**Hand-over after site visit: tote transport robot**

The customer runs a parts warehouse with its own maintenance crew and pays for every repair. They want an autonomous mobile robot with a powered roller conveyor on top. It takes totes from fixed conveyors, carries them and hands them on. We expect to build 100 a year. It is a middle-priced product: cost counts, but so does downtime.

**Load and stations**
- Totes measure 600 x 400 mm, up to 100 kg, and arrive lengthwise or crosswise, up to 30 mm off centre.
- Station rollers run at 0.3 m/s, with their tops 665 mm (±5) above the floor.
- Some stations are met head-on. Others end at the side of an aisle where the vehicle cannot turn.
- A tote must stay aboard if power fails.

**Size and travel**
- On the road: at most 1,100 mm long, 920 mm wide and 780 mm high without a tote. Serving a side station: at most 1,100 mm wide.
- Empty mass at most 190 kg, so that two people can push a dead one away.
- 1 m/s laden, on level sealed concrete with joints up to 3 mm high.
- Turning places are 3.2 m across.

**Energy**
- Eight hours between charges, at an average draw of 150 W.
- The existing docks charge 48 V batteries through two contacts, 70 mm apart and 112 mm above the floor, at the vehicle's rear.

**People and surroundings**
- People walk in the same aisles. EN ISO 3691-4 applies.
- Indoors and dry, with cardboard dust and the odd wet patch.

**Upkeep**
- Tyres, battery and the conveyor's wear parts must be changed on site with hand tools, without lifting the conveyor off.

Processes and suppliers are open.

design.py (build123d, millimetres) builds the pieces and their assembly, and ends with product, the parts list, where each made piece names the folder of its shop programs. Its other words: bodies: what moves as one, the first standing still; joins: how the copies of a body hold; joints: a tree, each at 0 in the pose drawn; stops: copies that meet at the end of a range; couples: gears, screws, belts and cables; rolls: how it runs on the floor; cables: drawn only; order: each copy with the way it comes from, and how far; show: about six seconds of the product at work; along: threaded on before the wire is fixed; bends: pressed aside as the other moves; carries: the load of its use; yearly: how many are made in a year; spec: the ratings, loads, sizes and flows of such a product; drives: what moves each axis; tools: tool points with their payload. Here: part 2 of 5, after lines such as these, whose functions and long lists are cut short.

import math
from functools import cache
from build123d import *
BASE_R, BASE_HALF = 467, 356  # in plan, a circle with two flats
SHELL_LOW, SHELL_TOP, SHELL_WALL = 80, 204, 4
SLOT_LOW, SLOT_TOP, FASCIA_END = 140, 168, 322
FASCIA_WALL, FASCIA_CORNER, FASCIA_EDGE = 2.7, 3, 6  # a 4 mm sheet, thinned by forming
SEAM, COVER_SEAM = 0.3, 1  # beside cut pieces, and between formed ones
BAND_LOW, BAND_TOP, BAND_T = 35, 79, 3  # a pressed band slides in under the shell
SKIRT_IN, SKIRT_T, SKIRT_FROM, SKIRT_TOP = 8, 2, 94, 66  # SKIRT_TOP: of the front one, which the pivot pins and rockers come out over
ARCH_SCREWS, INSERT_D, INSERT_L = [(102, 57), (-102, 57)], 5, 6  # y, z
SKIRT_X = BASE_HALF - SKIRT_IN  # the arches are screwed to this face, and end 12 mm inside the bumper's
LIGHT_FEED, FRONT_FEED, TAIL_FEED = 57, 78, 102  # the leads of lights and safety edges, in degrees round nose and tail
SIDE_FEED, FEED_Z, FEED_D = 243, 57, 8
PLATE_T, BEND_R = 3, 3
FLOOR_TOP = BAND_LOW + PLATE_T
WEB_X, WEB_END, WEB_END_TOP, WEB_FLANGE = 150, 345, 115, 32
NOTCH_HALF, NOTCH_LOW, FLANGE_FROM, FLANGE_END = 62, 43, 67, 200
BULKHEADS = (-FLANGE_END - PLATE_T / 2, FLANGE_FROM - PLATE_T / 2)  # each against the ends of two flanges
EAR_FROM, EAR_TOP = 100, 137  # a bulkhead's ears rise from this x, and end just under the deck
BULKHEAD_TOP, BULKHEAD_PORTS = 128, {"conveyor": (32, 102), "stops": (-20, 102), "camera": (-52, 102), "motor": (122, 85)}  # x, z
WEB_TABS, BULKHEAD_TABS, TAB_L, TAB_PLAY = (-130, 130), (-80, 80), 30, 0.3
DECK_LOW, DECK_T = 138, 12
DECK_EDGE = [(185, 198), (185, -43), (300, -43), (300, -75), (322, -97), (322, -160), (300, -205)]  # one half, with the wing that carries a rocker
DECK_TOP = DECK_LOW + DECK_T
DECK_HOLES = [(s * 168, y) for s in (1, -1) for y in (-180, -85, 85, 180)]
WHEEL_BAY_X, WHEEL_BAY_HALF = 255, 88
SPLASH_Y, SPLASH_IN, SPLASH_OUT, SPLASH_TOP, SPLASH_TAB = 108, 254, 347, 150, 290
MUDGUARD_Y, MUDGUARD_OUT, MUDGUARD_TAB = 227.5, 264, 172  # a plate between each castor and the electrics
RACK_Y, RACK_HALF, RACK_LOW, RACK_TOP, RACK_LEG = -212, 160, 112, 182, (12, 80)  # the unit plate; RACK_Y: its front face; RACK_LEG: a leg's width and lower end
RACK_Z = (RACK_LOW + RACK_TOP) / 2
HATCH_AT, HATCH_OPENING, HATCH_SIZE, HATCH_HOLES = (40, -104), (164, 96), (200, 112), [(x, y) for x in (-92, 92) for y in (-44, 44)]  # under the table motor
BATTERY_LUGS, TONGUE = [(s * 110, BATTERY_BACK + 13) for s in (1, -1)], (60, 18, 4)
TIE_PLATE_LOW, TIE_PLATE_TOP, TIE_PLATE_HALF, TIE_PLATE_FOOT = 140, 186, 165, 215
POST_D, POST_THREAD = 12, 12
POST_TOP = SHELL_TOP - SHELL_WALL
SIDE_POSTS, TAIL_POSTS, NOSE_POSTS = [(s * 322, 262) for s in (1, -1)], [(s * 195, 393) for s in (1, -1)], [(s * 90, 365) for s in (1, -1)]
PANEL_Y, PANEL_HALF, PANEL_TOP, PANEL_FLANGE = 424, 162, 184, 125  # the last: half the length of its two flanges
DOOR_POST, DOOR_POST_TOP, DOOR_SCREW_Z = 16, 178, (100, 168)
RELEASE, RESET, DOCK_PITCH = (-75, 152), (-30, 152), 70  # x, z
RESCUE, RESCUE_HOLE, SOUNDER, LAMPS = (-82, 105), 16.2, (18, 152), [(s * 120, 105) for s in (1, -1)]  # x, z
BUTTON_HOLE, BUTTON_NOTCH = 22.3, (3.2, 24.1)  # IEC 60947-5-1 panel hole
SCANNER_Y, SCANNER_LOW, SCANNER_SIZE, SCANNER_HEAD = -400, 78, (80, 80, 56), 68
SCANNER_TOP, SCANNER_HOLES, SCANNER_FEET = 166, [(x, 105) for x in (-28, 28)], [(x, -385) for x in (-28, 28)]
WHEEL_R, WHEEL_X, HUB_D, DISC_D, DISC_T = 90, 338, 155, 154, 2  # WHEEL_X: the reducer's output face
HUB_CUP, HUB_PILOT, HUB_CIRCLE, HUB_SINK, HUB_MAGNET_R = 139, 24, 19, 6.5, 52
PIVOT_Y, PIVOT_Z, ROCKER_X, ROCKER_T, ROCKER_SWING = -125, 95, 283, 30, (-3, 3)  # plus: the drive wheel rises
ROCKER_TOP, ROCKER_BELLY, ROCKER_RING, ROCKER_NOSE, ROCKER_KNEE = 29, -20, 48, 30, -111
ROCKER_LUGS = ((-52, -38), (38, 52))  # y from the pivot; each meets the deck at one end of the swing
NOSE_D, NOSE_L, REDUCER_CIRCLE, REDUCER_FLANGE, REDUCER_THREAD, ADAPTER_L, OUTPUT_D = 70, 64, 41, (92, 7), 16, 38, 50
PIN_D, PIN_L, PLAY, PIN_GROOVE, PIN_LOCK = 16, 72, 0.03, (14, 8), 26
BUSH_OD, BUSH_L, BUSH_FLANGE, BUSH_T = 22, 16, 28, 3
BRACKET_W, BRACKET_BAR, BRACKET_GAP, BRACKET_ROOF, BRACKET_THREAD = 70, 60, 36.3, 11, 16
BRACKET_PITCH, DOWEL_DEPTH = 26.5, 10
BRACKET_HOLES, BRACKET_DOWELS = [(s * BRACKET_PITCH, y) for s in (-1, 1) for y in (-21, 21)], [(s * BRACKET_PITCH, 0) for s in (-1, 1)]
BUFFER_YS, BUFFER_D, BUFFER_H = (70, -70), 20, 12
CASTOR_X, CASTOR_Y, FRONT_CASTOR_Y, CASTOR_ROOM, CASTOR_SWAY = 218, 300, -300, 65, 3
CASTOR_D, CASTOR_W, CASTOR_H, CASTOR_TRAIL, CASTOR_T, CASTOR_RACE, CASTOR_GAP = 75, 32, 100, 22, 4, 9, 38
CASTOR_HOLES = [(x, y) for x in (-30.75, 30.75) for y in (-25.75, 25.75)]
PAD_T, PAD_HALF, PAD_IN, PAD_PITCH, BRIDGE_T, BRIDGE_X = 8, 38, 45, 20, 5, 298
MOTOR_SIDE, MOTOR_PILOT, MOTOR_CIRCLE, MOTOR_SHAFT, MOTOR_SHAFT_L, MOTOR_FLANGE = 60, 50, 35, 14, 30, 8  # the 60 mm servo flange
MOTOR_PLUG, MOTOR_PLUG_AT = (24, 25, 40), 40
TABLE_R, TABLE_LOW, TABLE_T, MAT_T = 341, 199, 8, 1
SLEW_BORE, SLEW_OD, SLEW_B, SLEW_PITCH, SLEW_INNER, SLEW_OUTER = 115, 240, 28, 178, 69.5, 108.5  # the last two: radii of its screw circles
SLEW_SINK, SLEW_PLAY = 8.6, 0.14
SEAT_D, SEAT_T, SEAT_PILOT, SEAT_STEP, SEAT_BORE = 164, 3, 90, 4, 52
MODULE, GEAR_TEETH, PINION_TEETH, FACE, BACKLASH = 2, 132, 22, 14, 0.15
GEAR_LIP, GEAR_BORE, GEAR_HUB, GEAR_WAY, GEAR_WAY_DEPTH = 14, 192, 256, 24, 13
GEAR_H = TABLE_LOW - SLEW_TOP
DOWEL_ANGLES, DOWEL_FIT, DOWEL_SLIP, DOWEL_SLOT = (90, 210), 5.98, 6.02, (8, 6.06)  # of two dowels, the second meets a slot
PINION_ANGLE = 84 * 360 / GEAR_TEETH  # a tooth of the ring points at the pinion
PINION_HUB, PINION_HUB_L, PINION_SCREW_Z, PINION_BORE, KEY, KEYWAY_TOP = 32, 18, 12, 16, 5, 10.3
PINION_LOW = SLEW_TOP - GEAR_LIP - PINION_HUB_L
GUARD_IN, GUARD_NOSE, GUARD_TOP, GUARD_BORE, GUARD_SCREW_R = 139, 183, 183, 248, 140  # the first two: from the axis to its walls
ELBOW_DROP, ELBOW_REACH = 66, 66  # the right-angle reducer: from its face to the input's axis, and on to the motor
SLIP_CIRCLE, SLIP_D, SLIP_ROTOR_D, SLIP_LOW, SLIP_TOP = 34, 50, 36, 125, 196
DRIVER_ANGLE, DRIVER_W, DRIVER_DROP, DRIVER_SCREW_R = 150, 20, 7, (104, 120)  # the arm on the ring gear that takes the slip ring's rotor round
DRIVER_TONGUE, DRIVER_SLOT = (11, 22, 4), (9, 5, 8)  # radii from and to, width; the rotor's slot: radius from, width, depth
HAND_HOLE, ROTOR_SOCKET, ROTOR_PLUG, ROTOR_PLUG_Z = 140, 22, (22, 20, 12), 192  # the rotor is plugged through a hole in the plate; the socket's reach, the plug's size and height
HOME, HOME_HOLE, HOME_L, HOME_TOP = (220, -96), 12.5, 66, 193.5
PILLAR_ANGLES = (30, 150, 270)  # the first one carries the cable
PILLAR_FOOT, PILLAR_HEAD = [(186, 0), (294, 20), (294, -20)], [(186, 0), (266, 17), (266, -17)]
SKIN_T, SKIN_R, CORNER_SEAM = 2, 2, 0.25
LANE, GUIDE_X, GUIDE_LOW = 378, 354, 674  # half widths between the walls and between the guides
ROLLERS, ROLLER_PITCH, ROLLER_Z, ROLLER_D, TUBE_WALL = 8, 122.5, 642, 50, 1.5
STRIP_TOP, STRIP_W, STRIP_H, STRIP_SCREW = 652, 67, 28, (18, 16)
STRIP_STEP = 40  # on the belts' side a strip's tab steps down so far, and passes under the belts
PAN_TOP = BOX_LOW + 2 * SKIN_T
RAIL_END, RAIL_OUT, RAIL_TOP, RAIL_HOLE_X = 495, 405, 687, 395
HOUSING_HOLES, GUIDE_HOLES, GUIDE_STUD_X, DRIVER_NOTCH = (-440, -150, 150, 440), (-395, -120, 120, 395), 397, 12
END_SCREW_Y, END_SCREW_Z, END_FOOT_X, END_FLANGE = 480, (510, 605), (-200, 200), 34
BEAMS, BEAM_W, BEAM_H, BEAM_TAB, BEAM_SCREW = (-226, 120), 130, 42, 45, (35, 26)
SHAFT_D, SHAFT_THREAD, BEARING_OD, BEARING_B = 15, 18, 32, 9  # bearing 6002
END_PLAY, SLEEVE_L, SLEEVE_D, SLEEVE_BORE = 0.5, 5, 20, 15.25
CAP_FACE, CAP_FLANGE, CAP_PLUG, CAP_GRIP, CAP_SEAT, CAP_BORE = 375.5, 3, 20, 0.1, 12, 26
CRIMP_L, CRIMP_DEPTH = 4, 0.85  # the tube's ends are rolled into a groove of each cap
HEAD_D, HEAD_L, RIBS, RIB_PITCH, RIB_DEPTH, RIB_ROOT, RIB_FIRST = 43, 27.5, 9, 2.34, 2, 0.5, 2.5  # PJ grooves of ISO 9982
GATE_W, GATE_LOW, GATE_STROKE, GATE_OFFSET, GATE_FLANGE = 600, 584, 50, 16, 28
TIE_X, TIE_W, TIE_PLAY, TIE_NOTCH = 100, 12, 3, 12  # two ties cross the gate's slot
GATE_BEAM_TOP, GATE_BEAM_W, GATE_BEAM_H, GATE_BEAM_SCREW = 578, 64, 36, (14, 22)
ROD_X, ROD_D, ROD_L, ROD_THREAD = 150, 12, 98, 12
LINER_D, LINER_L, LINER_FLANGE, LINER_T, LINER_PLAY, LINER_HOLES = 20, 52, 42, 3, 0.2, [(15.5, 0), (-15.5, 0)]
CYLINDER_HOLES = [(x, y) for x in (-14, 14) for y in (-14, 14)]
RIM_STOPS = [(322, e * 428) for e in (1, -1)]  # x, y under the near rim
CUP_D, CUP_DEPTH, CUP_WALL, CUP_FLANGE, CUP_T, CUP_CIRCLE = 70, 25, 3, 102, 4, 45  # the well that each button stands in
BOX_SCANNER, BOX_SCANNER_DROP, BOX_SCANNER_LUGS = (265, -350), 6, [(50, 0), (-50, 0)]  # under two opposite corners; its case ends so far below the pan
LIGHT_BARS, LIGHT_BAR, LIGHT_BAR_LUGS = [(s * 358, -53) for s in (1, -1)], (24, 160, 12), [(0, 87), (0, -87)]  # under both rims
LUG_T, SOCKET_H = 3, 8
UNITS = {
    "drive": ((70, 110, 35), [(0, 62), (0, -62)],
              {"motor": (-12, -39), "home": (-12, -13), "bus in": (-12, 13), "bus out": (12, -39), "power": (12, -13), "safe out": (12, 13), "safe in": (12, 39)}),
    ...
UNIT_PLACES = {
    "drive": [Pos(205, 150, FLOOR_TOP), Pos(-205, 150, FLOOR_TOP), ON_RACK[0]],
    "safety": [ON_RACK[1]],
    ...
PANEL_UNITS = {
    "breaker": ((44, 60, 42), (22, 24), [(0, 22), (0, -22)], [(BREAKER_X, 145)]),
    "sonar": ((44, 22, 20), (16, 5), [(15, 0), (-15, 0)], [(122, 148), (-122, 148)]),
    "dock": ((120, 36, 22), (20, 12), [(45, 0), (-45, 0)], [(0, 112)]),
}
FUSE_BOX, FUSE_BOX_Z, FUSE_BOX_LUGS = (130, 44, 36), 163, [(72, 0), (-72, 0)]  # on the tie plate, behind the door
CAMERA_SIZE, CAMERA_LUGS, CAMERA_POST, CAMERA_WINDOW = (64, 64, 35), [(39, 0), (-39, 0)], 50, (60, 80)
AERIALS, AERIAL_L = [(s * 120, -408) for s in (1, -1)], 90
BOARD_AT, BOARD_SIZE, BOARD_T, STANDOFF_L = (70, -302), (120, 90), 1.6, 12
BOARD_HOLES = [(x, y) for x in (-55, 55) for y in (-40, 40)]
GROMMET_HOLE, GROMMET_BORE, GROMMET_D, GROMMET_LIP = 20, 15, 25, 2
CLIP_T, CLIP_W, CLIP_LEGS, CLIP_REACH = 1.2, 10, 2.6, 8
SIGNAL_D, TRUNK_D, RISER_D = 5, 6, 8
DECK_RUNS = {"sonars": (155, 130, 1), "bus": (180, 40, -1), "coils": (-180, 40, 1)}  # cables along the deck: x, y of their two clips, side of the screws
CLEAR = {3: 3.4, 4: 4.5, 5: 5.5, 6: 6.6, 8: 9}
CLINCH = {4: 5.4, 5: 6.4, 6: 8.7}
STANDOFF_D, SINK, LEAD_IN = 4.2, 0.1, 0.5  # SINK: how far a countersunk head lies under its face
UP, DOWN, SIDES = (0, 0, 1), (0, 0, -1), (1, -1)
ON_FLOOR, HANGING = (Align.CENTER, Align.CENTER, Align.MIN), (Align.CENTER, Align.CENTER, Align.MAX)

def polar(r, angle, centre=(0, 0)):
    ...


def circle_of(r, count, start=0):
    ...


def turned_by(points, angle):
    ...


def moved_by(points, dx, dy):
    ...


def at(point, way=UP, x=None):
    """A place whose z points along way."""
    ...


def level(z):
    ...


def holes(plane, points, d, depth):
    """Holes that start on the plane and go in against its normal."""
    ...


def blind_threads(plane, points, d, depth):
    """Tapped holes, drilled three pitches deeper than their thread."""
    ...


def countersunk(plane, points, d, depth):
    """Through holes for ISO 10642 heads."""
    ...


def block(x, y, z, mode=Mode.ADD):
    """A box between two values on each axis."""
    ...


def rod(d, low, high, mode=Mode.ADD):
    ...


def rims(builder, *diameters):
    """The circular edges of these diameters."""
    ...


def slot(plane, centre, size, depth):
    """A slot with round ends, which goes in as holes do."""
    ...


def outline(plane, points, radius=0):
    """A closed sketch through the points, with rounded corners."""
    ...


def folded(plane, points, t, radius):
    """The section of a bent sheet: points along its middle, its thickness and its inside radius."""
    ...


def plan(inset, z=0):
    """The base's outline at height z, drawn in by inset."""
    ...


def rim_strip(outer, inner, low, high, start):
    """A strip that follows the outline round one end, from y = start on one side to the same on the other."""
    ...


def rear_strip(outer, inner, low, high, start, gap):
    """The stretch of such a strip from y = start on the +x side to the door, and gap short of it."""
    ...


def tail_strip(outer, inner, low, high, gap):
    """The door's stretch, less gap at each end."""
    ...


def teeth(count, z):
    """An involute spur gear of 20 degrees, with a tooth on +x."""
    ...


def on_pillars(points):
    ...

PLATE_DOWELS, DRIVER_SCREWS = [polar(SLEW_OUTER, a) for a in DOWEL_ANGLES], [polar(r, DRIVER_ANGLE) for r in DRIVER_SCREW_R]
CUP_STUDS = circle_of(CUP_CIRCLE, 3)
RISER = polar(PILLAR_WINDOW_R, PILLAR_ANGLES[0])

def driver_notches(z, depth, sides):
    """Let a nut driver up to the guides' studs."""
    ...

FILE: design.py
def closed_channel(width, height, t, step=0):
    """A channel across the lane, open toward +z, with a tab bent up at each end; with a step it ends under the near guide, and its tab is cranked on to the rail."""
    x, y, end = LANE - t / 2, (width - t) / 2, GUIDE_X if step else LANE
    tab = [(end - t / 2, t / 2), (end - t / 2, step + t / 2), (x, step + t / 2)] if step else [(x, t / 2)]
    with BuildPart() as channel:
        section = folded(Plane.YZ.offset(2 * t + 1 - LANE), [(-y, height), (-y, t / 2), (y, t / 2), (y, height)], t, t)
        extrude(section, amount=LANE + end - 2 * (2 * t + 1), dir=(1, 0, 0))
        extrude(folded(Plane.XZ, [(-x, height), (-x, t / 2), *tab, (x, step + height)], t, t), amount=width / 2 - 2 * t - 1, both=True)
    return channel.part


def make_deck_strip(gate=False):
    """Fills the gap between two rollers, and stays outside their belt. Drawn on its back; it is screwed between the rails, open side down."""
    end, nuts = GATE_W / 2 + 2 * TIE_PLAY, [(s * STRIP_SCREW[0], STRIP_SCREW[1]) for s in SIDES]
    with BuildPart() as strip:
        add(closed_channel(STRIP_W, STRIP_H, SKIN_T, STRIP_STEP))
        holes(Plane.YZ.offset(SKIN_T - LANE), nuts, CLINCH[5], SKIN_T)
        holes(Plane.YZ.offset(LANE), moved_by(nuts, 0, STRIP_STEP), CLINCH[5], SKIN_T)
        if gate:
            edges = [-end, *[s * TIE_X + e * TIE_W / 2 for s in (-1, 1) for e in (-1, 1)], end]
            for left, right in zip(edges[::2], edges[1::2]):
                slot(level(SKIN_T), ((left + right) / 2, 0), (right - left, PLATE_T + 1.6), SKIN_T)
    return strip.part


def make_gate_strip():
    return make_deck_strip(True)


TUBE_FROM, TUBE_TO, TUBE_BORE = CAP_FLANGE - CAP_FACE, CAP_FACE - HEAD_L - CAP_FLANGE, ROLLER_D - 2 * TUBE_WALL


def make_roller_tube(rolled=CRIMP_DEPTH):
    """Its ends are rolled in after the caps are pressed home."""
    ends = [(TUBE_FROM + z, neck) for z, neck in ((0, rolled), (CRIMP_L / 2, rolled), (CRIMP_L, 0))]
    ends += [(TUBE_FROM + TUBE_TO - z, neck) for z, neck in reversed(ends)]
    wall = [(ROLLER_D / 2 - neck, z) for z, neck in ends] + [(TUBE_BORE / 2 - neck, z) for z, neck in reversed(ends)]
    with BuildPart() as tube:
        revolve(outline(Plane.XZ, wall), Axis.Z)
    return tube.part


# ======== Conveyor, inside

LUGS = [place * Pos(*lug) for name, places in UNIT_PLACES.items() for place in places for lug in UNITS[name][1]]


def lugs_at(z):
    """Where the units' lugs lie at this height, in plan."""
    return [tuple(lug.position)[:2] for lug in LUGS if abs(lug.position.Z - z) < 0.01]


UNDER_PAN = Pos(0, 0, PAN_TOP - SKIN_T)
BOX_SCANNERS = [Rot(0, 0, turn) * UNDER_PAN * at((*BOX_SCANNER, 0), DOWN, (-1, -1, 0)) for turn in (0, 180)]  # each looks along its own -y, out over the corner
LIGHT_BARS_AT = [UNDER_PAN * at((x, y, 0), DOWN, (1, 0, 0)) for x, y in LIGHT_BARS]
FITTING_SCREWS = [tuple((place * Pos(*lug)).position)[:2] for places, lugs in ((BOX_SCANNERS, BOX_SCANNER_LUGS), (LIGHT_BARS_AT, LIGHT_BAR_LUGS)) for place in places for lug in lugs]
CARD_STUDS = lugs_at(PAN_TOP)
PAN_NUTS = [(x, e * END_SCREW_Y) for e in SIDES for x in END_FOOT_X]
HOUSING_SCREWS = [(s * RAIL_HOLE_X, y) for s in SIDES for y in HOUSING_HOLES]


def make_pan():
    """The conveyor's floor."""
    with BuildPart() as pan:
        with BuildSketch():
            RectangleRounded(2 * RAIL_OUT, 2 * RAIL_END, 4)
            with Locations(BOX_SCANNER, *turned_by([BOX_SCANNER], 180)):
                RectangleRounded(SCANNER_SIZE[0] + 1, SCANNER_SIZE[1] + 1, 5, rotation=45, mode=Mode.SUBTRACT)
        extrude(amount=SKIN_T)
        holes(level(SKIN_T), on_pillars(PILLAR_HEAD), CLEAR[8], SKIN_T)
        holes(level(SKIN_T), HOUSING_SCREWS, CLEAR[5], SKIN_T)
        driver_notches(SKIN_T, SKIN_T, SIDES)
        holes(level(SKIN_T), PAN_NUTS, CLINCH[5], SKIN_T)
        holes(level(SKIN_T), CARD_STUDS + [p for stop in RIM_STOPS for p in moved_by(CUP_STUDS, *stop)], 4, SKIN_T)
        holes(level(SKIN_T), RIM_STOPS, CUP_D, SKIN_T)
        holes(level(SKIN_T), FITTING_SCREWS, CLINCH[4], SKIN_T)
        holes(level(SKIN_T), LIGHT_BARS, FEED_D + 2, SKIN_T)
        holes(level(SKIN_T), [RISER], GROMMET_D + 3, SKIN_T)
    return pan.part


def make_cross_beam():
    """One piece serves over the front pillar and over the two rear ones, so it has the holes of both. The rails hang on tabs that fold in from its upright flanges."""
    nearest = lambda x, y: (x, y - min(BEAMS, key=lambda beam: abs(beam - y)))
    mid, relief = PLATE_T / 2, PLATE_T + BEND_R + PLATE_T / 2
    end, side, tip = LANE - mid, BEAM_W / 2 - mid, BEAM_W / 2 - BEAM_TAB
    with BuildPart() as beam:
        extrude(folded(Plane.YZ, [(-side, BEAM_H), (-side, mid), (side, mid), (side, BEAM_H)], PLATE_T, BEND_R), amount=LANE - relief, both=True)
        for s in SIDES:
            flange = [(-end, s * tip), (-end, s * side), (end, s * side), (end, s * tip)]
            extrude(folded(level(relief), flange, PLATE_T, BEND_R), amount=BEAM_H - relief, dir=UP)
        holes(level(PLATE_T), [nearest(*p) for p in on_pillars(PILLAR_HEAD)], CLEAR[8], PLATE_T)
        holes(level(PLATE_T), [nearest(*RISER)], GROMMET_HOLE, PLATE_T)
        holes(Plane.YZ.offset(LANE), [(s * BEAM_SCREW[0], BEAM_SCREW[1]) for s in SIDES], CLINCH[6], 2 * LANE)
    return beam.part


LINER_SCREWS = [p for s in SIDES for p in moved_by(LINER_HOLES, s * ROD_X, 0)]


def make_gate_beam():
    """Drawn on its back; it is fitted open side down."""
    with BuildPart() as beam:
        add(closed_channel(GATE_BEAM_W, GATE_BEAM_H, SKIN_T))
        holes(level(SKIN_T), [(s * ROD_X, 0) for s in SIDES], LINER_D + 0.2, SKIN_T)
        holes(level(SKIN_T), LINER_SCREWS, CLINCH[4], SKIN_T)
        holes(level(SKIN_T), [(0, 0)], ROD_D + 4, SKIN_T)
        holes(level(SKIN_T), CYLINDER_HOLES, CLEAR[4], SKIN_T)
        holes(Plane.YZ.offset(LANE), [(s * GATE_BEAM_SCREW[0], GATE_BEAM_SCREW[1]) for s in SIDES], CLINCH[5], 2 * LANE)
    return beam.part


def make_gate():
    """A blade on a foot; the origin lies under the foot, on the cylinder's axis."""
    mid = PLATE_T / 2
    with BuildPart() as gate:
        section = [(GATE_OFFSET + mid - GATE_FLANGE, mid), (GATE_OFFSET, mid), (GATE_OFFSET, STRIP_TOP - GATE_LOW)]
        extrude(folded(Plane.YZ, section, PLATE_T, BEND_R), amount=GATE_W / 2, both=True)
        for s in SIDES:  # notches for the deck's ties
            block((s * TIE_X - TIE_W / 2 - TIE_PLAY, s * TIE_X + TIE_W / 2 + TIE_PLAY), (0, GATE_FLANGE), (TIE_NOTCH, STRIP_TOP - GATE_LOW), Mode.SUBTRACT)
        fillet(gate.edges().filter_by(Axis.Y).group_by(Axis.Z)[-1], 6)
        holes(level(PLATE_T), [(k * ROD_X, 0) for k in (-1, 0, 1)], CLEAR[6], PLATE_T)
    return gate.part


def make_gate_rod():
    with BuildPart() as guide_rod:
        rod(ROD_D, -ROD_L, 0)
        chamfer(rims(guide_rod, ROD_D), LEAD_IN)
        blind_threads(level(0), [(0, 0)], 6, ROD_THREAD)
    return guide_rod.part


def make_gate_liner():
    with BuildPart() as liner:
        rod(LINER_FLANGE, 0, LINER_T)
        rod(LINER_D, LINER_T - LINER_L, 0)
        chamfer(liner.edges().sort_by(Axis.Z)[0], LEAD_IN)
        rod(ROD_D + LINER_PLAY, -LINER_L, LINER_T, Mode.SUBTRACT)
        holes(level(LINER_T), LINER_HOLES, CLEAR[4], LINER_T)
    return liner.part


def make_stop_well():
    """Sets a stop button back, so that only the crown of its head stands out; z = 0 sits behind the sheet."""
    with BuildPart() as well:
        rod(CUP_FLANGE, -CUP_T, 0)
        rod(CUP_D + 2 * CUP_WALL, -CUP_DEPTH - CUP_WALL, 0)
        rod(CUP_D, -CUP_DEPTH, 0, Mode.SUBTRACT)
        holes(level(-CUP_DEPTH), [(0, 0)], BUTTON_HOLE, CUP_WALL)
        holes(level(0), CUP_STUDS, CLEAR[4], CUP_T)
    return well.part


def make_roller_shaft():
    with BuildPart() as shaft:
        rod(SHAFT_D, -LANE, LANE)
        chamfer(rims(shaft, SHAFT_D), LEAD_IN)
        for s in SIDES:
            blind_threads(Plane((0, 0, s * LANE), z_dir=(0, 0, s)), [(0, 0)], 8, SHAFT_THREAD)
    return shaft.part


def make_roller_sleeve():
    """Sets the roller's end play against the rail."""
    with BuildPart() as sleeve:
        rod(SLEEVE_D, 0, SLEEVE_L)
        rod(SLEEVE_BORE, 0, SLEEVE_L, Mode.SUBTRACT)
    return sleeve.part


PLUG_D, CRIMP_D, BEARING_SEAT = TUBE_BORE + CAP_GRIP, TUBE_BORE - 2 * CRIMP_DEPTH, BEARING_OD - 0.09
GROOVES = [-RIB_FIRST - k * RIB_PITCH for k in range(RIBS)]
RIB_SLOPE = math.tan(math.radians(20))


def belt_grooves():
    """Cuts the grooves of a belt head whose outer face lies on z = 0."""
    root, rim, mouth = HEAD_D / 2 - RIB_DEPTH, HEAD_D / 2, RIB_ROOT / 2 + RIB_DEPTH * RIB_SLOPE
    for z in GROOVES:
        groove = outline(Plane.XZ, [(root, z - RIB_ROOT / 2), (rim, z - mouth), (rim, z + mouth), (root, z + RIB_ROOT / 2)])
        revolve(groove, Axis.Z, mode=Mode.SUBTRACT)


def make_end_cap(head=0):
    """A bearing housing whose knurled plug is pressed into the tube; its outer face lies on z = 0."""
    low = -head - CAP_FLANGE - CAP_PLUG
    with BuildPart() as cap:
        rod(PLUG_D, low, -head - CAP_FLANGE - CRIMP_L)
        chamfer(cap.edges().sort_by(Axis.Z)[0], 2 * LEAD_IN)
        rod(CRIMP_D, low + CRIMP_L, -head)
        rod(ROLLER_D, -head - CAP_FLANGE, -head)
        if head:
            rod(HEAD_D, -head, 0)
            belt_grooves()
        rod(CAP_BORE, low, 0, Mode.SUBTRACT)
        rod(BEARING_SEAT, -CAP_SEAT, 0, Mode.SUBTRACT)
        chamfer(ShapeList(rims(cap, BEARING_SEAT)).sort_by(Axis.Z)[-1], LEAD_IN)
    return cap.part


def make_belt_head():
    return make_end_cap(HEAD_L)


# ======== Chassis

ALL_SIDE_POSTS = SIDE_POSTS + turned_by(SIDE_POSTS, 180)
SHELL_POSTS, FASCIA_POSTS = ALL_SIDE_POSTS + TAIL_POSTS, turned_by(NOSE_POSTS, 180)
UNIT_LUGS, RACK_SCREWS, HATCH_SCREWS = lugs_at(FLOOR_TOP), [(x, RACK_Z) for x, _ in lugs_at(RACK_Z)], moved_by(HATCH_HOLES, *HATCH_AT)
FLOOR_STUDS = UNIT_LUGS + SCANNER_FEET + CAMERA_LUGS
CASTOR_AT = [(s * CASTOR_X, y) for y in (FRONT_CASTOR_Y, CASTOR_Y) for s in SIDES]  # the first two ride on the rockers
SKIRT_R, DOOR_POST_X, TIE_PLATE_Y = BASE_R - SKIRT_IN - SKIRT_T, WEB_X - PLATE_T + DOOR_POST / 2, CASTOR_Y - PAD_HALF  # the last: its rear face
DOOR_SCREWS = [(s * DOOR_POST_X, z) for s in SIDES for z in DOOR_SCREW_Z]
BOARD_POSTS = moved_by(BOARD_HOLES, *BOARD_AT)


def make_floor():
    with BuildPart() as floor:
        extrude(plan(SKIRT_IN + SKIRT_T, BAND_LOW), amount=PLATE_T, dir=UP)
        with BuildSketch(level(BAND_LOW)):
            with GridLocations(2 * BASE_HALF, 0, 2, 1):
                RectangleRounded(2 * (BASE_HALF - WHEEL_BAY_X), 2 * WHEEL_BAY_HALF, 8)
            with Locations(*CASTOR_AT[:2]):
                SlotCenterToCenter(2 * CASTOR_SWAY, 2 * CASTOR_ROOM, rotation=90)
            with Locations(*CASTOR_AT[2:]):
                Circle(CASTOR_ROOM)
            RectangleRounded(*CAMERA_WINDOW, 8)
            with Locations(HATCH_AT):
                RectangleRounded(*HATCH_OPENING, 8)
            with Locations(*[(s * SPLASH_TAB, SPLASH_Y + PLATE_T / 2) for s in SIDES], *[(s * MUDGUARD_TAB, e * MUDGUARD_Y) for s in SIDES for e in SIDES]):
                Rectangle(TAB_L + TAB_PLAY, PLATE_T + TAB_PLAY)
            with Locations(*[(s * (WEB_X - PLATE_T / 2), y) for s in SIDES for y in WEB_TABS]):
                Rectangle(PLATE_T + TAB_PLAY, TAB_L + TAB_PLAY)
            with Locations(*[(x, y) for x in BULKHEAD_TABS for y in BULKHEADS]):
                Rectangle(TAB_L + TAB_PLAY, PLATE_T + TAB_PLAY)
        extrude(amount=PLATE_T, mode=Mode.SUBTRACT)
        holes(level(FLOOR_TOP), FLOOR_STUDS, 4, PLATE_T)  # for self-clinching studs
        holes(level(FLOOR_TOP), SHELL_POSTS + FASCIA_POSTS + AERIALS, CLEAR[4], PLATE_T)
        holes(level(FLOOR_TOP), BATTERY_LUGS, CLINCH[6], PLATE_T)
        holes(level(FLOOR_TOP), HATCH_SCREWS, CLINCH[4], PLATE_T)
        holes(level(FLOOR_TOP), BOARD_POSTS, STANDOFF_D, PLATE_T)
    return floor.part


def make_floor_hatch():
    """The table motor is unplugged, unscrewed and let down through the opening that it shuts."""
    with BuildPart() as hatch:
        with BuildSketch():
            RectangleRounded(*HATCH_SIZE, 8)
        extrude(amount=SKIN_T)
        holes(level(SKIN_T), HATCH_HOLES, CLEAR[4], SKIN_T)
    return hatch.part


def feed_hole(angle):
    holes(Plane((*polar(BASE_R, angle), FEED_Z), z_dir=polar(1, angle)), [(0, 0)], FEED_D, 2 * SKIRT_IN)


SKIRT_SECTION = (SKIRT_IN, SKIRT_IN + SKIRT_T, BAND_LOW)


def make_skirt():
    """A rolled strip round the floor's front half, which backs the safety edge."""
    with BuildPart() as skirt:
        add(rim_strip(*SKIRT_SECTION, SKIRT_TOP, SKIRT_FROM))
        holes(Plane.YZ.offset(BASE_R), ARCH_SCREWS[:1], CLEAR[4], 2 * BASE_R)
        feed_hole(FRONT_FEED)
    return skirt.part


def make_rear_skirt():
    """Its holes lie at half its height, so that it can be turned over for the other side."""
    with BuildPart() as skirt:
        add(rear_strip(*SKIRT_SECTION, BAND_TOP, SKIRT_FROM, COVER_SEAM / 2))
        for (y, z), d in ((ARCH_SCREWS[0], CLEAR[4]), ((SIDE_FEED, FEED_Z), FEED_D)):
            holes(Plane.YZ.offset(BASE_HALF), [(y, z)], d, 2 * SKIRT_IN)
    return skirt.part


def make_tail_skirt():
    """Welded to the door; its lower edge bears on the floor's rim."""
    with BuildPart() as skirt:
        add(tail_strip(*SKIRT_SECTION, BAND_TOP, COVER_SEAM / 2))
        feed_hole(TAIL_FEED)
    return skirt.part


def make_splash_plate():
    """Stands between a tyre and the 48 V units behind it, and reaches out over the skirt to the shell."""
    across = (-PLATE_T / 2, PLATE_T / 2)
    with BuildPart() as plate:
        block((SPLASH_IN, SKIRT_X - SKIRT_T), across, (FLOOR_TOP, SPLASH_TOP))
        block((SPLASH_IN, SPLASH_OUT), across, (SHELL_LOW, SPLASH_TOP))
        fillet(plate.edges().filter_by(Axis.Y).group_by(Axis.Z)[-1], 8)
        block((SPLASH_TAB - TAB_L / 2, SPLASH_TAB + TAB_L / 2), across, (BAND_LOW, FLOOR_TOP))
    return plate.part


def make_castor_guard():
    """With the web beside it, it walls a castor's spray off from the electrics."""
    across = (-PLATE_T / 2, PLATE_T / 2)
    with BuildPart() as guard:
        block((WEB_X, MUDGUARD_OUT), across, (FLOOR_TOP, WEB_END_TOP))
        fillet(guard.edges().filter_by(Axis.Y).group_by(Axis.Z)[-1].sort_by(Axis.X)[-1], 8)
        block((MUDGUARD_TAB - TAB_L / 2, MUDGUARD_TAB + TAB_L / 2), across, (BAND_LOW, FLOOR_TOP))
    return guard.part


def make_unit_plate():
    """Bridges the webs. It holds the safety controller and the table's drive where they are plugged and changed with the front covers off; y = 0 is its front face."""
    inner = WEB_X - PLATE_T
    half = [(inner - RACK_LEG[0], RACK_LOW), (inner - RACK_LEG[0], RACK_LEG[1]), (inner, RACK_LEG[1]), (inner, WEB_END_TOP), (RACK_HALF, WEB_END_TOP), (RACK_HALF, RACK_TOP)]
    with BuildPart() as plate:
        extrude(outline(Plane.XZ, half + [(-x, z) for x, z in reversed(half)]), amount=PLATE_T, dir=(0, 1, 0))
        fillet(plate.edges().filter_by(Axis.Y).group_by(Axis.Z)[-1], 8)
        holes(Plane.XZ, RACK_SCREWS, 4, PLATE_T)  # M4
    return plate.part


def make_web():
    mid, inner = PLATE_T / 2, WEB_X - PLATE_T
    with BuildPart() as web:
        block((inner, WEB_X), (-WEB_END, WEB_END), (FLOOR_TOP, WEB_END_TOP))
        fillet(web.edges().filter_by(Axis.X).group_by(Axis.Z)[-1], 8)
        section = [(WEB_X - mid, FLOOR_TOP), (WEB_X - mid, DECK_LOW - mid), (inner + WEB_FLANGE, DECK_LOW - mid)]
        extrude(folded(Plane.XZ, section, PLATE_T, BEND_R), amount=FLANGE_END, both=True)
        notch = [(-NOTCH_HALF, NOTCH_LOW), (NOTCH_HALF, NOTCH_LOW), (NOTCH_HALF, 2 * DECK_LOW), (-NOTCH_HALF, 2 * DECK_LOW)]
        extrude(outline(Plane.YZ, notch, 10), amount=BASE_HALF, both=True, mode=Mode.SUBTRACT)
        block((inner, inner + WEB_FLANGE), (-FLANGE_FROM, FLANGE_FROM), (WEB_END_TOP, DECK_LOW), Mode.SUBTRACT)  # a step for the rear bulkhead's ear
        for y in WEB_TABS:
            block((inner, WEB_X), (y - TAB_L / 2, y + TAB_L / 2), (BAND_LOW, FLOOR_TOP))
        holes(level(DECK_LOW), [p for p in DECK_HOLES if p[0] > 0], CLINCH[6], PLATE_T)
    return web.part


def make_bulkhead():
    """Its ears reach over the webs and are welded to the ends of their flanges, which carry the deck."""
    across, inner = (-PLATE_T / 2, PLATE_T / 2), WEB_X - PLATE_T
    ear = [(inner, WEB_END_TOP), (WEB_X + PLATE_T, WEB_END_TOP), (inner + WEB_FLANGE, BULKHEAD_TOP), (inner + WEB_FLANGE, EAR_TOP), (inner, EAR_TOP), (EAR_FROM, BULKHEAD_TOP)]
    half = [(inner, FLOOR_TOP), *ear]
    with BuildPart() as bulkhead:
        extrude(outline(Plane.XZ, half + [(-x, z) for x, z in reversed(half)]), amount=PLATE_T / 2, both=True)
        for x in BULKHEAD_TABS:
            block((x - TAB_L / 2, x + TAB_L / 2), across, (BAND_LOW, FLOOR_TOP))
        holes(Plane.XZ.offset(PLATE_T / 2), BULKHEAD_PORTS.values(), GROMMET_HOLE, PLATE_T)
        block((-TONGUE[0] / 2 - 4, TONGUE[0] / 2 + 4), across, (FLOOR_TOP, FLOOR_TOP + TONGUE[2] + 1), Mode.SUBTRACT)  # holds the battery's tongue down
    return bulkhead.part


def make_castor_bridge():
    top, leg = CASTOR_H + BRIDGE_T / 2, BRIDGE_X - BRIDGE_T / 2
    with BuildPart() as bridge:
        extrude(folded(Plane.XZ, [(WEB_X, top), (leg, top), (leg, FLOOR_TOP)], BRIDGE_T, BRIDGE_T), amount=PAD_HALF, both=True)
        holes(level(CASTOR_H + BRIDGE_T), moved_by(CASTOR_HOLES, CASTOR_X, 0), CLEAR[8], BRIDGE_T)
    return bridge.part


def make_tie_plate():
    """Ties both castor bridges together over the battery, and carries the fuse box; y = 0 is its rear face."""
    half = [(WEB_X - PLATE_T, TIE_PLATE_LOW), (WEB_X - PLATE_T, WEB_END_TOP), (WEB_X, WEB_END_TOP), (WEB_X, CASTOR_H), (TIE_PLATE_FOOT, CASTOR_H),
            (TIE_PLATE_FOOT, WEB_END_TOP), (TIE_PLATE_HALF, TIE_PLATE_TOP)]
    with BuildPart() as tie:
        extrude(outline(Plane.XZ, half + [(-x, z) for x, z in reversed(half)]), amount=BRIDGE_T, dir=(0, -1, 0))
        fillet(tie.edges().filter_by(Axis.Y).group_by(Axis.Z)[-1], 12)
        holes(Plane.XZ.offset(BRIDGE_T), moved_by(FUSE_BOX_LUGS, 0, FUSE_BOX_Z), 4, BRIDGE_T)  # M4
    return tie.part


def make_door_post():
    with BuildPart() as post:
        Box(DOOR_POST, DOOR_POST, DOOR_POST_TOP - FLOOR_TOP, align=ON_FLOOR)
        holes(Plane.XZ.offset(DOOR_POST / 2), [(0, z - FLOOR_TOP) for z in DOOR_SCREW_Z], 5, DOOR_POST)  # M5
    return post.part


SHELL_POST_L, FASCIA_POST_L = POST_TOP - FLOOR_TOP, SLOT_LOW - FASCIA_WALL - FLOOR_TOP


def make_shell_post(length=SHELL_POST_L):
    with BuildPart() as post:
        rod(POST_D, 0, length)
        blind_threads(level(length), [(0, 0)], 4, POST_THREAD)
        blind_threads(Plane((0, 0, 0), z_dir=DOWN), [(0, 0)], 4, POST_THREAD)
    return post.part


def make_fascia_post():
    return make_shell_post(FASCIA_POST_L)


TAIL_LEAD_X = PANEL_Y / math.tan(math.radians(TAIL_FEED))


def make_service_panel():
    """The battery's door. Its flanges reach out to the tail skirt and the shell, and stiffen it against the push of the dock."""
    mid, inside, bend = SKIN_T / 2, Plane.XZ.offset(SKIN_T - PANEL_Y), SKIN_T + SKIN_R
    with BuildPart() as panel:
        section = [(BASE_R, FLOOR_TOP + mid), (PANEL_Y - mid, FLOOR_TOP + mid), (PANEL_Y - mid, PANEL_TOP - mid), (BASE_R, PANEL_TOP - mid)]
        extrude(folded(Plane.YZ, section, SKIN_T, SKIN_R), amount=PANEL_FLANGE, both=True)
        rod(2 * SKIRT_R, FLOOR_TOP, PANEL_TOP, Mode.INTERSECT)
        block((-PANEL_HALF, PANEL_HALF), (PANEL_Y - SKIN_T, PANEL_Y), (FLOOR_TOP + bend + 1, PANEL_TOP - bend - 1))
        holes(inside, DOOR_SCREWS, CLEAR[5] + 1, SKIN_T)
        holes(inside, [(TAIL_LEAD_X, FEED_Z)], FEED_D, SKIN_T)
        holes(inside, [RELEASE, RESET, SOUNDER, *LAMPS], BUTTON_HOLE, SKIN_T)
        holes(inside, [RESCUE], RESCUE_HOLE, SKIN_T)
        with Locations(inside), Locations(RELEASE, RESET):
            Box(BUTTON_NOTCH[1] - BUTTON_HOLE / 2, BUTTON_NOTCH[0], SKIN_T, align=(Align.MAX, Align.CENTER, Align.MAX), mode=Mode.SUBTRACT)
        for _, nose, threads, places in PANEL_UNITS.values():
            holes(inside, places, nose[0] + 0.5, SKIN_T)
            holes(inside, [p for place in places for p in moved_by(threads, *place)], CLEAR[4], SKIN_T)
    return panel.part


SCANNER_BACK, SCANNER_NECK = SCANNER_Y + SCANNER_SIZE[1] / 2, SCANNER_LOW + SCANNER_SIZE[2]

def make_scanner_bracket():
    mid = PLATE_T / 2
    with BuildPart() as bracket:
        section = [(SCANNER_Y, FLOOR_TOP + mid), (SCANNER_BACK + mid, FLOOR_TOP + mid), (SCANNER_BACK + mid, SCANNER_NECK - 12)]
        extrude(folded(Plane.YZ, section, PLATE_T, BEND_R), amount=SCANNER_SIZE[0] / 2, both=True)
        holes(level(FLOOR_TOP + PLATE_T), SCANNER_FEET, CLEAR[4], PLATE_T)
        holes(Plane.XZ.offset(-SCANNER_BACK), SCANNER_HOLES, CLEAR[5], PLATE_T)
    return bracket.part


PINION_AT = polar(MODULE * (GEAR_TEETH + PINION_TEETH) / 2, PINION_ANGLE)
MOTOR_HOLES = circle_of(MOTOR_CIRCLE, 4, 45)
INNER_SCREWS, OUTER_SCREWS = circle_of(SLEW_INNER, 12, 15), circle_of(SLEW_OUTER, 12, 15)
BRACKET_SCREWS = [p for s in SIDES for p in moved_by(BRACKET_HOLES, s * ROCKER_X, PIVOT_Y)]
DECK_DOWELS = [p for s in SIDES for p in moved_by(BRACKET_DOWELS, s * ROCKER_X, PIVOT_Y)]
BUFFERS = [(s * ROCKER_X, PIVOT_Y + y) for s in SIDES for y in BUFFER_YS]
GUARD_HOLES = [polar(GUARD_SCREW_R, s * a) for s in SIDES for a in (67.5, 157.5)]
GUARD_SCREWS = turned_by(GUARD_HOLES, PINION_ANGLE)
CLIP_SCREWS = [(x + side * (SIGNAL_D / 2 + CLIP_REACH), e * y) for x, y, side in DECK_RUNS.values() for e in SIDES]


def make_deck():
    """Carries the turntable on top and the rockers beneath."""
    top = level(DECK_T)
    with BuildPart() as deck:
        extrude(outline(level(0), DECK_EDGE + [(-x, y) for x, y in reversed(DECK_EDGE)], 8), amount=DECK_T, dir=UP)
        holes(top, [(0, 0)], SEAT_PILOT, DECK_T)
        holes(top, [PINION_AT], MOTOR_PILOT, DECK_T)
        chamfer(ShapeList(rims(deck, SEAT_PILOT, MOTOR_PILOT)).group_by(Axis.Z)[-1], LEAD_IN)
        holes(top, INNER_SCREWS + BRACKET_SCREWS, CLEAR[8], DECK_T)
        holes(top, DECK_HOLES, CLEAR[6], DECK_T)
        holes(top, DECK_DOWELS, DOWEL_SLIP, DECK_T)
        holes(top, BUFFERS, 6, DECK_T)  # M6
        holes(top, GUARD_SCREWS + CLIP_SCREWS, 4, DECK_T)  # M4
        holes(top, [HOME], HOME_HOLE, DECK_T)
        countersunk(top, moved_by(MOTOR_HOLES, *PINION_AT), 5, DECK_T)
    return deck.part


def make_power_board():
    """Power and I/O board."""
    with BuildPart() as board:
        Box(*BOARD_SIZE, BOARD_T, align=ON_FLOOR)
        holes(level(BOARD_T), BOARD_HOLES, 3.2, BOARD_T)
    return board.part


# ======== Rockers

AXLE_AT, NOSE_AT = (-PIVOT_Y, WHEEL_R - PIVOT_Z), (FRONT_CASTOR_Y - PIVOT_Y, CASTOR_H + PAD_T - PIVOT_Z)  # y, z from the pivot
REDUCER_HOLES, BRACKET_TOP = circle_of(REDUCER_CIRCLE, 8, 22.5), DECK_LOW - PIVOT_Z


def make_rocker():
    """Drive unit behind the pivot, castor ahead of it; the origin lies on the pivot, in the middle of the plate."""
    side, tip = Plane.YZ.offset(ROCKER_T / 2), NOSE_AT[0] - ROCKER_NOSE
    beam = [(AXLE_AT[0], ROCKER_TOP), (tip, ROCKER_TOP), (tip, NOSE_AT[1]), (NOSE_AT[0] + PAD_HALF + 5, NOSE_AT[1]), (ROCKER_KNEE, ROCKER_BELLY), (AXLE_AT[0], ROCKER_BELLY)]
    with BuildPart() as rocker:
        with BuildSketch(Plane.YZ) as plate:
            Polygon(*beam, align=None)
            with Locations(AXLE_AT):
                Circle(ROCKER_RING)
            fillet([v for v in plate.vertices() if v.X < tip + 1], 3)
            fillet([v for v in plate.vertices() if NOSE_AT[0] < v.X < AXLE_AT[0]], 10)
            for (near, far), swing in zip(ROCKER_LUGS, ROCKER_SWING):  # each lug's top lies flat on the deck at its end of the swing
                top = lambda y: (BRACKET_TOP - y * math.sin(math.radians(swing))) / math.cos(math.radians(swing))
                Polygon((near, ROCKER_TOP), (far, ROCKER_TOP), (far, top(far)), (near, top(near)), align=None)
                fillet([v for v in plate.vertices() if near - 1 < v.X < far + 1 and abs(v.Y - ROCKER_TOP) < 0.01], 10)
        extrude(amount=ROCKER_T / 2, both=True)
        holes(side, [(0, 0)], BUSH_OD, ROCKER_T)
        holes(side, [AXLE_AT], NOSE_D, ROCKER_T)
        chamfer(rims(rocker, BUSH_OD, NOSE_D), LEAD_IN)
        holes(side, moved_by(REDUCER_HOLES, *AXLE_AT), 5, ROCKER_T)  # M5, tapped from both faces, so that one piece serves on both sides
        holes(level(ROCKER_TOP), [(0, NOSE_AT[0] + s * PAD_PITCH) for s in SIDES], 8, ROCKER_TOP - NOSE_AT[1])  # M8
    return rocker.part


def make_castor_pad():
    """The origin lies on the castor's swivel axis."""
    reach = ROCKER_X - CASTOR_X
    with BuildPart() as pad:
        block((-PAD_IN, reach + ROCKER_T / 2), (-PAD_HALF, PAD_HALF), (0, PAD_T))
        fillet(pad.edges().filter_by(Axis.Z), 12)
        holes(level(PAD_T), CASTOR_HOLES + [(reach, s * PAD_PITCH) for s in SIDES], CLEAR[8], PAD_T)
    return pad.part


def make_pivot_bracket():
    """A fork under the deck's wing, whose two dowels set the wheel straight; the origin lies on the pivot."""
    low, across = BRACKET_TOP - BRACKET_BAR, (-BRACKET_BAR / 2, BRACKET_BAR / 2)
    with BuildPart() as bracket:
        block((-BRACKET_W / 2, BRACKET_W / 2), across, (low, BRACKET_TOP))
        block((-BRACKET_GAP / 2, BRACKET_GAP / 2), across, (low, BRACKET_TOP - BRACKET_ROOF), Mode.SUBTRACT)
        holes(Plane.YZ.offset(BRACKET_W / 2), [(0, 0)], PIN_D, BRACKET_W)
        chamfer(ShapeList(rims(bracket, PIN_D)).sort_by(Axis.X)[-1], LEAD_IN)
        blind_threads(level(BRACKET_TOP), BRACKET_HOLES, 8, BRACKET_THREAD)
        holes(level(BRACKET_TOP), BRACKET_DOWELS, DOWEL_FIT, DOWEL_DEPTH + 1)
        holes(level(BRACKET_TOP), BRACKET_DOWELS, 5.8, DOWEL_DEPTH + 3)
        holes(level(0), [(-PIN_LOCK, 0)], 6, -low)  # M6
    return bracket.part


def make_pivot_pin():
    """A set screw bears in its groove."""
    groove = (-PIN_LOCK - PIN_GROOVE[1] / 2, -PIN_LOCK + PIN_GROOVE[1] / 2)
    with BuildPart() as pin:
        rod(PIN_D - PLAY, -PIN_L / 2, PIN_L / 2)
        chamfer(rims(pin, PIN_D - PLAY), 2 * LEAD_IN)
        rod(PIN_D, *groove, Mode.SUBTRACT)
        rod(PIN_GROOVE[0], *groove)
    return pin.part


# ======== Turntable

SEAT_TOP = SEAT_T + SEAT_STEP
GEAR_WAYS = {"cable duct": (PILLAR_ANGLES[0], GEAR_WAY, GEAR_WAY_DEPTH), "driver arm": (DRIVER_ANGLE, DRIVER_W + 1, DRIVER_DROP)}


def make_bearing_seat():
    """Centres the slewing bearing on the deck, and carries the slip ring."""
    with BuildPart() as seat:
        rod(SEAT_PILOT - PLAY, -SEAT_STEP, 0)
        rod(SLEW_BORE - PLAY, 0, SEAT_TOP)
        chamfer([seat.edges().sort_by(Axis.Z)[k] for k in (0, -1)], LEAD_IN)
        rod(SEAT_D, 0, SEAT_T)
        rod(SEAT_BORE, -SEAT_STEP, SEAT_TOP, Mode.SUBTRACT)
        holes(level(SEAT_T), INNER_SCREWS, CLEAR[8], SEAT_T)
        holes(level(SEAT_TOP), circle_of(SLIP_CIRCLE, 4), 4, SEAT_TOP + SEAT_STEP)  # M4
    return seat.part


def make_ring_gear():
    """z = 0 sits on the bearing's outer ring, which the lip centres it on."""
    with BuildPart() as gear:
        extrude(teeth(GEAR_TEETH, -GEAR_LIP), amount=FACE, dir=UP)
        rod(GEAR_HUB, 0, GEAR_H)
        rod(GEAR_BORE, 0, GEAR_H, Mode.SUBTRACT)
        rod(SLEW_OD + SLEW_PLAY, -GEAR_LIP, 0, Mode.SUBTRACT)
        chamfer(ShapeList(rims(gear, SLEW_OD + SLEW_PLAY)).sort_by(Axis.Z)[0], LEAD_IN)
        holes(level(GEAR_H), OUTER_SCREWS + circle_of(SLEW_OUTER, 6), 8, GEAR_H)  # M8
        holes(level(GEAR_H), PLATE_DOWELS, DOWEL_FIT, GEAR_H)
        for angle, width, depth in GEAR_WAYS.values():
            with Locations(Location((*polar(SLEW_OUTER, angle), GEAR_H), (0, 0, angle))):
                Box(GEAR_HUB - GEAR_BORE, width, depth, align=HANGING, mode=Mode.SUBTRACT)
        holes(level(GEAR_H), DRIVER_SCREWS, 4, GEAR_H)  # M4
    return gear.part


def make_driver_arm():
    """Laid into the ring gear and the rotor's slot in plain sight, before the top plate goes on; x runs outward."""
    tip, root, width = DRIVER_TONGUE
    half = [(tip, width / 2), (root, width / 2), (root + DRIVER_W, DRIVER_W / 2), (GEAR_HUB / 2 - 1, DRIVER_W / 2)]
    with BuildPart() as arm:
        extrude(outline(level(0), half + [(x, -y) for x, y in reversed(half)], 1), amount=SKIN_T, dir=UP)
        holes(level(SKIN_T), [(r, 0) for r in DRIVER_SCREW_R], CLEAR[4], SKIN_T)
    return arm.part


def make_gear_guard():
    """A tray with eight walls that keeps fingers and the deck's cables out of the gears; the pinion lies on +x."""
    mid, top = SKIN_T / 2, GUARD_TOP - DECK_TOP
    flat = [GUARD_NOSE - SKIN_R] + [GUARD_IN - SKIN_R] * 7
    corner = lambda k, s: s * (flat[(k + s) % 8] * math.sqrt(2) - flat[k])
    with BuildPart() as guard:
        extrude(outline(level(0), [turned_by([(flat[k], corner(k, 1))], 45 * k)[0] for k in range(8)]), amount=SKIN_T, dir=UP)
        for k in range(8):
            wall = flat[k] + SKIN_R + mid
            section = folded(Plane.XZ.offset(1 - corner(k, 1)), [(flat[k] - 1, mid), (wall, mid), (wall, top)], SKIN_T, SKIN_R)
            extrude(section.rotate(Axis.Z, 45 * k), amount=corner(k, 1) - corner(k, -1) - 2, dir=polar(1, 45 * k - 90))
        holes(level(SKIN_T), [(0, 0)], GUARD_BORE, SKIN_T)
        holes(level(SKIN_T), [(math.hypot(*PINION_AT), 0)], PINION_HUB + 4, SKIN_T)
        holes(level(SKIN_T), GUARD_HOLES, CLEAR[4], SKIN_T)
        holes(Plane.YZ.offset(GUARD_NOSE + SKIN_T), [(0, PINION_LOW + PINION_SCREW_Z - DECK_TOP)], 5, SKIN_T)  # for the key of the pinion's set screw
    return guard.part


def make_pinion():
    with BuildPart() as pinion:
        rod(PINION_HUB, 0, PINION_HUB_L)
        extrude(teeth(PINION_TEETH, PINION_HUB_L), amount=FACE, dir=UP)
        rod(PINION_BORE, 0, PINION_HUB_L + FACE, Mode.SUBTRACT)
        chamfer(ShapeList(rims(pinion, PINION_BORE)).sort_by(Axis.Z)[0], LEAD_IN)
        block((0, KEYWAY_TOP), (-KEY / 2, KEY / 2), (0, PINION_HUB_L + FACE), Mode.SUBTRACT)  # DIN 6885 keyway
        holes(Plane.YZ.offset(PINION_HUB / 2), [(0, PINION_SCREW_Z)], 5, PINION_HUB / 2)  # M5
    return pinion.part


# ======== Bought drives

def make_servo_case(length):
    """The flange lies on z = 0, the shaft points along +z and the plug along +y."""
    with BuildPart() as case:
        with BuildSketch():
            RectangleRounded(MOTOR_SIDE, MOTOR_SIDE, 4)
        extrude(amount=-length)
        rod(MOTOR_PILOT - PLAY, 0, 3)
        holes(level(0), MOTOR_HOLES, CLEAR[5], MOTOR_FLANGE)
        holes(level(-MOTOR_FLANGE), circle_of(MOTOR_CIRCLE + 5, 4, 45), 22, length)
        with Locations((0, (MOTOR_SIDE + MOTOR_PLUG[1]) / 2, -MOTOR_PLUG_AT)):
            Box(*MOTOR_PLUG)
        rod(33, -length + 55, -14, Mode.SUBTRACT)
        rod(MOTOR_SHAFT + 0.1, -length + 12, 3, Mode.SUBTRACT)
    return case.part


def keyed_shaft(low, mode=Mode.ADD):
    """A servo's shaft end with its key; it starts at z = low."""
    rod(MOTOR_SHAFT, low, low + MOTOR_SHAFT_L, mode)
    block((0, MOTOR_SHAFT / 2 + 2), (-KEY / 2, KEY / 2), (low + 4, low + MOTOR_SHAFT_L), mode)


def make_servo_rotor(length):
    with BuildPart() as rotor:
        rod(MOTOR_SHAFT, -length + 13, 0)
        rod(32, -length + 55.2, -14.2)
        keyed_shaft(0)
    return rotor.part


def motor_adapter(plane):
    """Cuts a reducer's seat for a servo."""
    holes(plane, [(0, 0)], MOTOR_PILOT, 4)
    holes(plane, [(0, 0)], 26.2, MOTOR_SHAFT_L + 6)
    holes(plane, [(0, 0)], 30.2, 2)
    blind_threads(plane, MOTOR_HOLES, 5, 12)


def make_reducer_input(length):
    """The clamp hub and sun shaft; z = 0 lies on the motor's flange."""
    with BuildPart() as hub:
        rod(26, 4, MOTOR_SHAFT_L + 5.8)
        rod(12, 4, length)
        keyed_shaft(0, Mode.SUBTRACT)
    return hub.part


OUTPUT_LOW, OUTPUT_FACE = 34, WHEEL_X - ROCKER_X + ROCKER_T / 2


def make_wheel_reducer_housing():
    """z = 0 sits on the rocker's inner face."""
    with BuildPart() as housing:
        with BuildSketch():
            RectangleRounded(MOTOR_SIDE, MOTOR_SIDE, 4)
        extrude(amount=-ADAPTER_L)
        rod(REDUCER_FLANGE[0], -REDUCER_FLANGE[1], 0)
        rod(NOSE_D - PLAY, 0, NOSE_L)
        chamfer(housing.edges().sort_by(Axis.Z)[-1], 2 * LEAD_IN)
        holes(level(0), REDUCER_HOLES, CLEAR[5], REDUCER_FLANGE[1])
        motor_adapter(Plane((0, 0, -ADAPTER_L), z_dir=DOWN))
        rod(12.2, -ADAPTER_L, OUTPUT_LOW, Mode.SUBTRACT)
        rod(OUTPUT_D + 0.1, OUTPUT_LOW - 0.1, NOSE_L, Mode.SUBTRACT)
        rod(OUTPUT_D + 10.1, OUTPUT_LOW + 9.9, OUTPUT_LOW + 20.1, Mode.SUBTRACT)
    return housing.part


def make_wheel_reducer_output():
    with BuildPart() as output:
        rod(OUTPUT_D, OUTPUT_LOW, OUTPUT_FACE)
        rod(OUTPUT_D + 10, OUTPUT_LOW + 10, OUTPUT_LOW + 20)
        rod(HUB_PILOT - PLAY, OUTPUT_FACE, OUTPUT_FACE + 4)
        blind_threads(level(OUTPUT_FACE), circle_of(HUB_CIRCLE, 6), 6, 14)
    return output.part


ELBOW_SHOULDER, KEY_L = PINION_LOW - DECK_LOW, 25
KEYWAY = at((PINION_BORE / 2 - 3, 0, ELBOW_SHOULDER + 3 + KEY_L / 2), (1, 0, 0), UP)


def make_elbow_housing():
    """z = 0 sits under the deck, and the motor lies toward +x."""
    half, motor_side = MOTOR_SIDE / 2, Plane((ELBOW_REACH, 0, -ELBOW_DROP), z_dir=(1, 0, 0))
    with BuildPart() as housing:
        with BuildSketch():
            RectangleRounded(MOTOR_SIDE + 2, MOTOR_SIDE + 2, 4)
        extrude(amount=-ELBOW_DROP - half)
        block((0, ELBOW_REACH), (-half, half), (-ELBOW_DROP - half, half - ELBOW_DROP))
        rod(MOTOR_PILOT - PLAY, 0, DECK_T - 2)
        blind_threads(level(0), MOTOR_HOLES, 5, 12)
        motor_adapter(motor_side)
        holes(motor_side, [(0, 0)], 12.2, ELBOW_REACH)
        rod(22.1, -ELBOW_DROP - 10.1, DECK_T, Mode.SUBTRACT)
        rod(36.1, -30.1, -9.9, Mode.SUBTRACT)
    return housing.part


def make_key():
    with BuildPart() as key:
        with BuildSketch():
            SlotOverall(KEY_L, KEY)
        extrude(amount=KEY)
    return key.part


def make_elbow_output():
    with BuildPart() as output:
        rod(22, -ELBOW_DROP - 10, ELBOW_SHOULDER)
        rod(36, -30, -10)
        rod(PINION_BORE - 0.01, ELBOW_SHOULDER, ELBOW_SHOULDER + KEY_L + 6)
        add(KEYWAY * make_key(), mode=Mode.SUBTRACT)
    return output.part


def race(side):
    r, mid = SLEW_PITCH / 2 + side * 0.1, SLEW_B / 2
    return [(r, SLEW_B), (r, mid + 8), (r + 8, mid), (r, mid - 8), (r, 0)]


def make_slew_outer():
    with BuildPart() as ring:
        revolve(outline(Plane.XZ, [(SLEW_OD / 2, 0), (SLEW_OD / 2, SLEW_B), *race(1)]), Axis.Z)
        chamfer(rims(ring, SLEW_OD), 1.4)
        holes(level(SLEW_B), OUTER_SCREWS, CLEAR[8], SLEW_B)
        holes(level(SLEW_SINK), OUTER_SCREWS, 14, SLEW_SINK)
    return ring.part


def make_slew_inner():
    with BuildPart() as ring:
        revolve(outline(Plane.XZ, [(SLEW_BORE / 2, 0), (SLEW_BORE / 2, SLEW_B), *race(-1)]), Axis.Z)
        chamfer(rims(ring, SLEW_BORE), 1.4)
        holes(level(SLEW_B), INNER_SCREWS, 8, SLEW_B)
    return ring.part


SLIP_FLANGE, ROTOR_PLUG_AT = DECK_TOP + SEAT_TOP, Rot(0, 0, PILLAR_ANGLES[0]) * Pos(ROTOR_SOCKET, 0, ROTOR_PLUG_Z)


def make_slip_ring_stator():
    with BuildPart() as stator:
        rod(SLIP_D, SLIP_LOW, SLIP_FLANGE)
        rod(2 * SLIP_CIRCLE + 12, SLIP_FLANGE, SLIP_FLANGE + LUG_T)
        holes(level(SLIP_FLANGE + LUG_T), circle_of(SLIP_CIRCLE, 4), CLEAR[4], LUG_T)
        rod(SLIP_ROTOR_D + 0.1, SLIP_LOW + 20, TABLE_LOW, Mode.SUBTRACT)
        rod(SLIP_ROTOR_D + 6.1, SLIP_LOW + 20, SLIP_LOW + 26, Mode.SUBTRACT)
    return stator.part
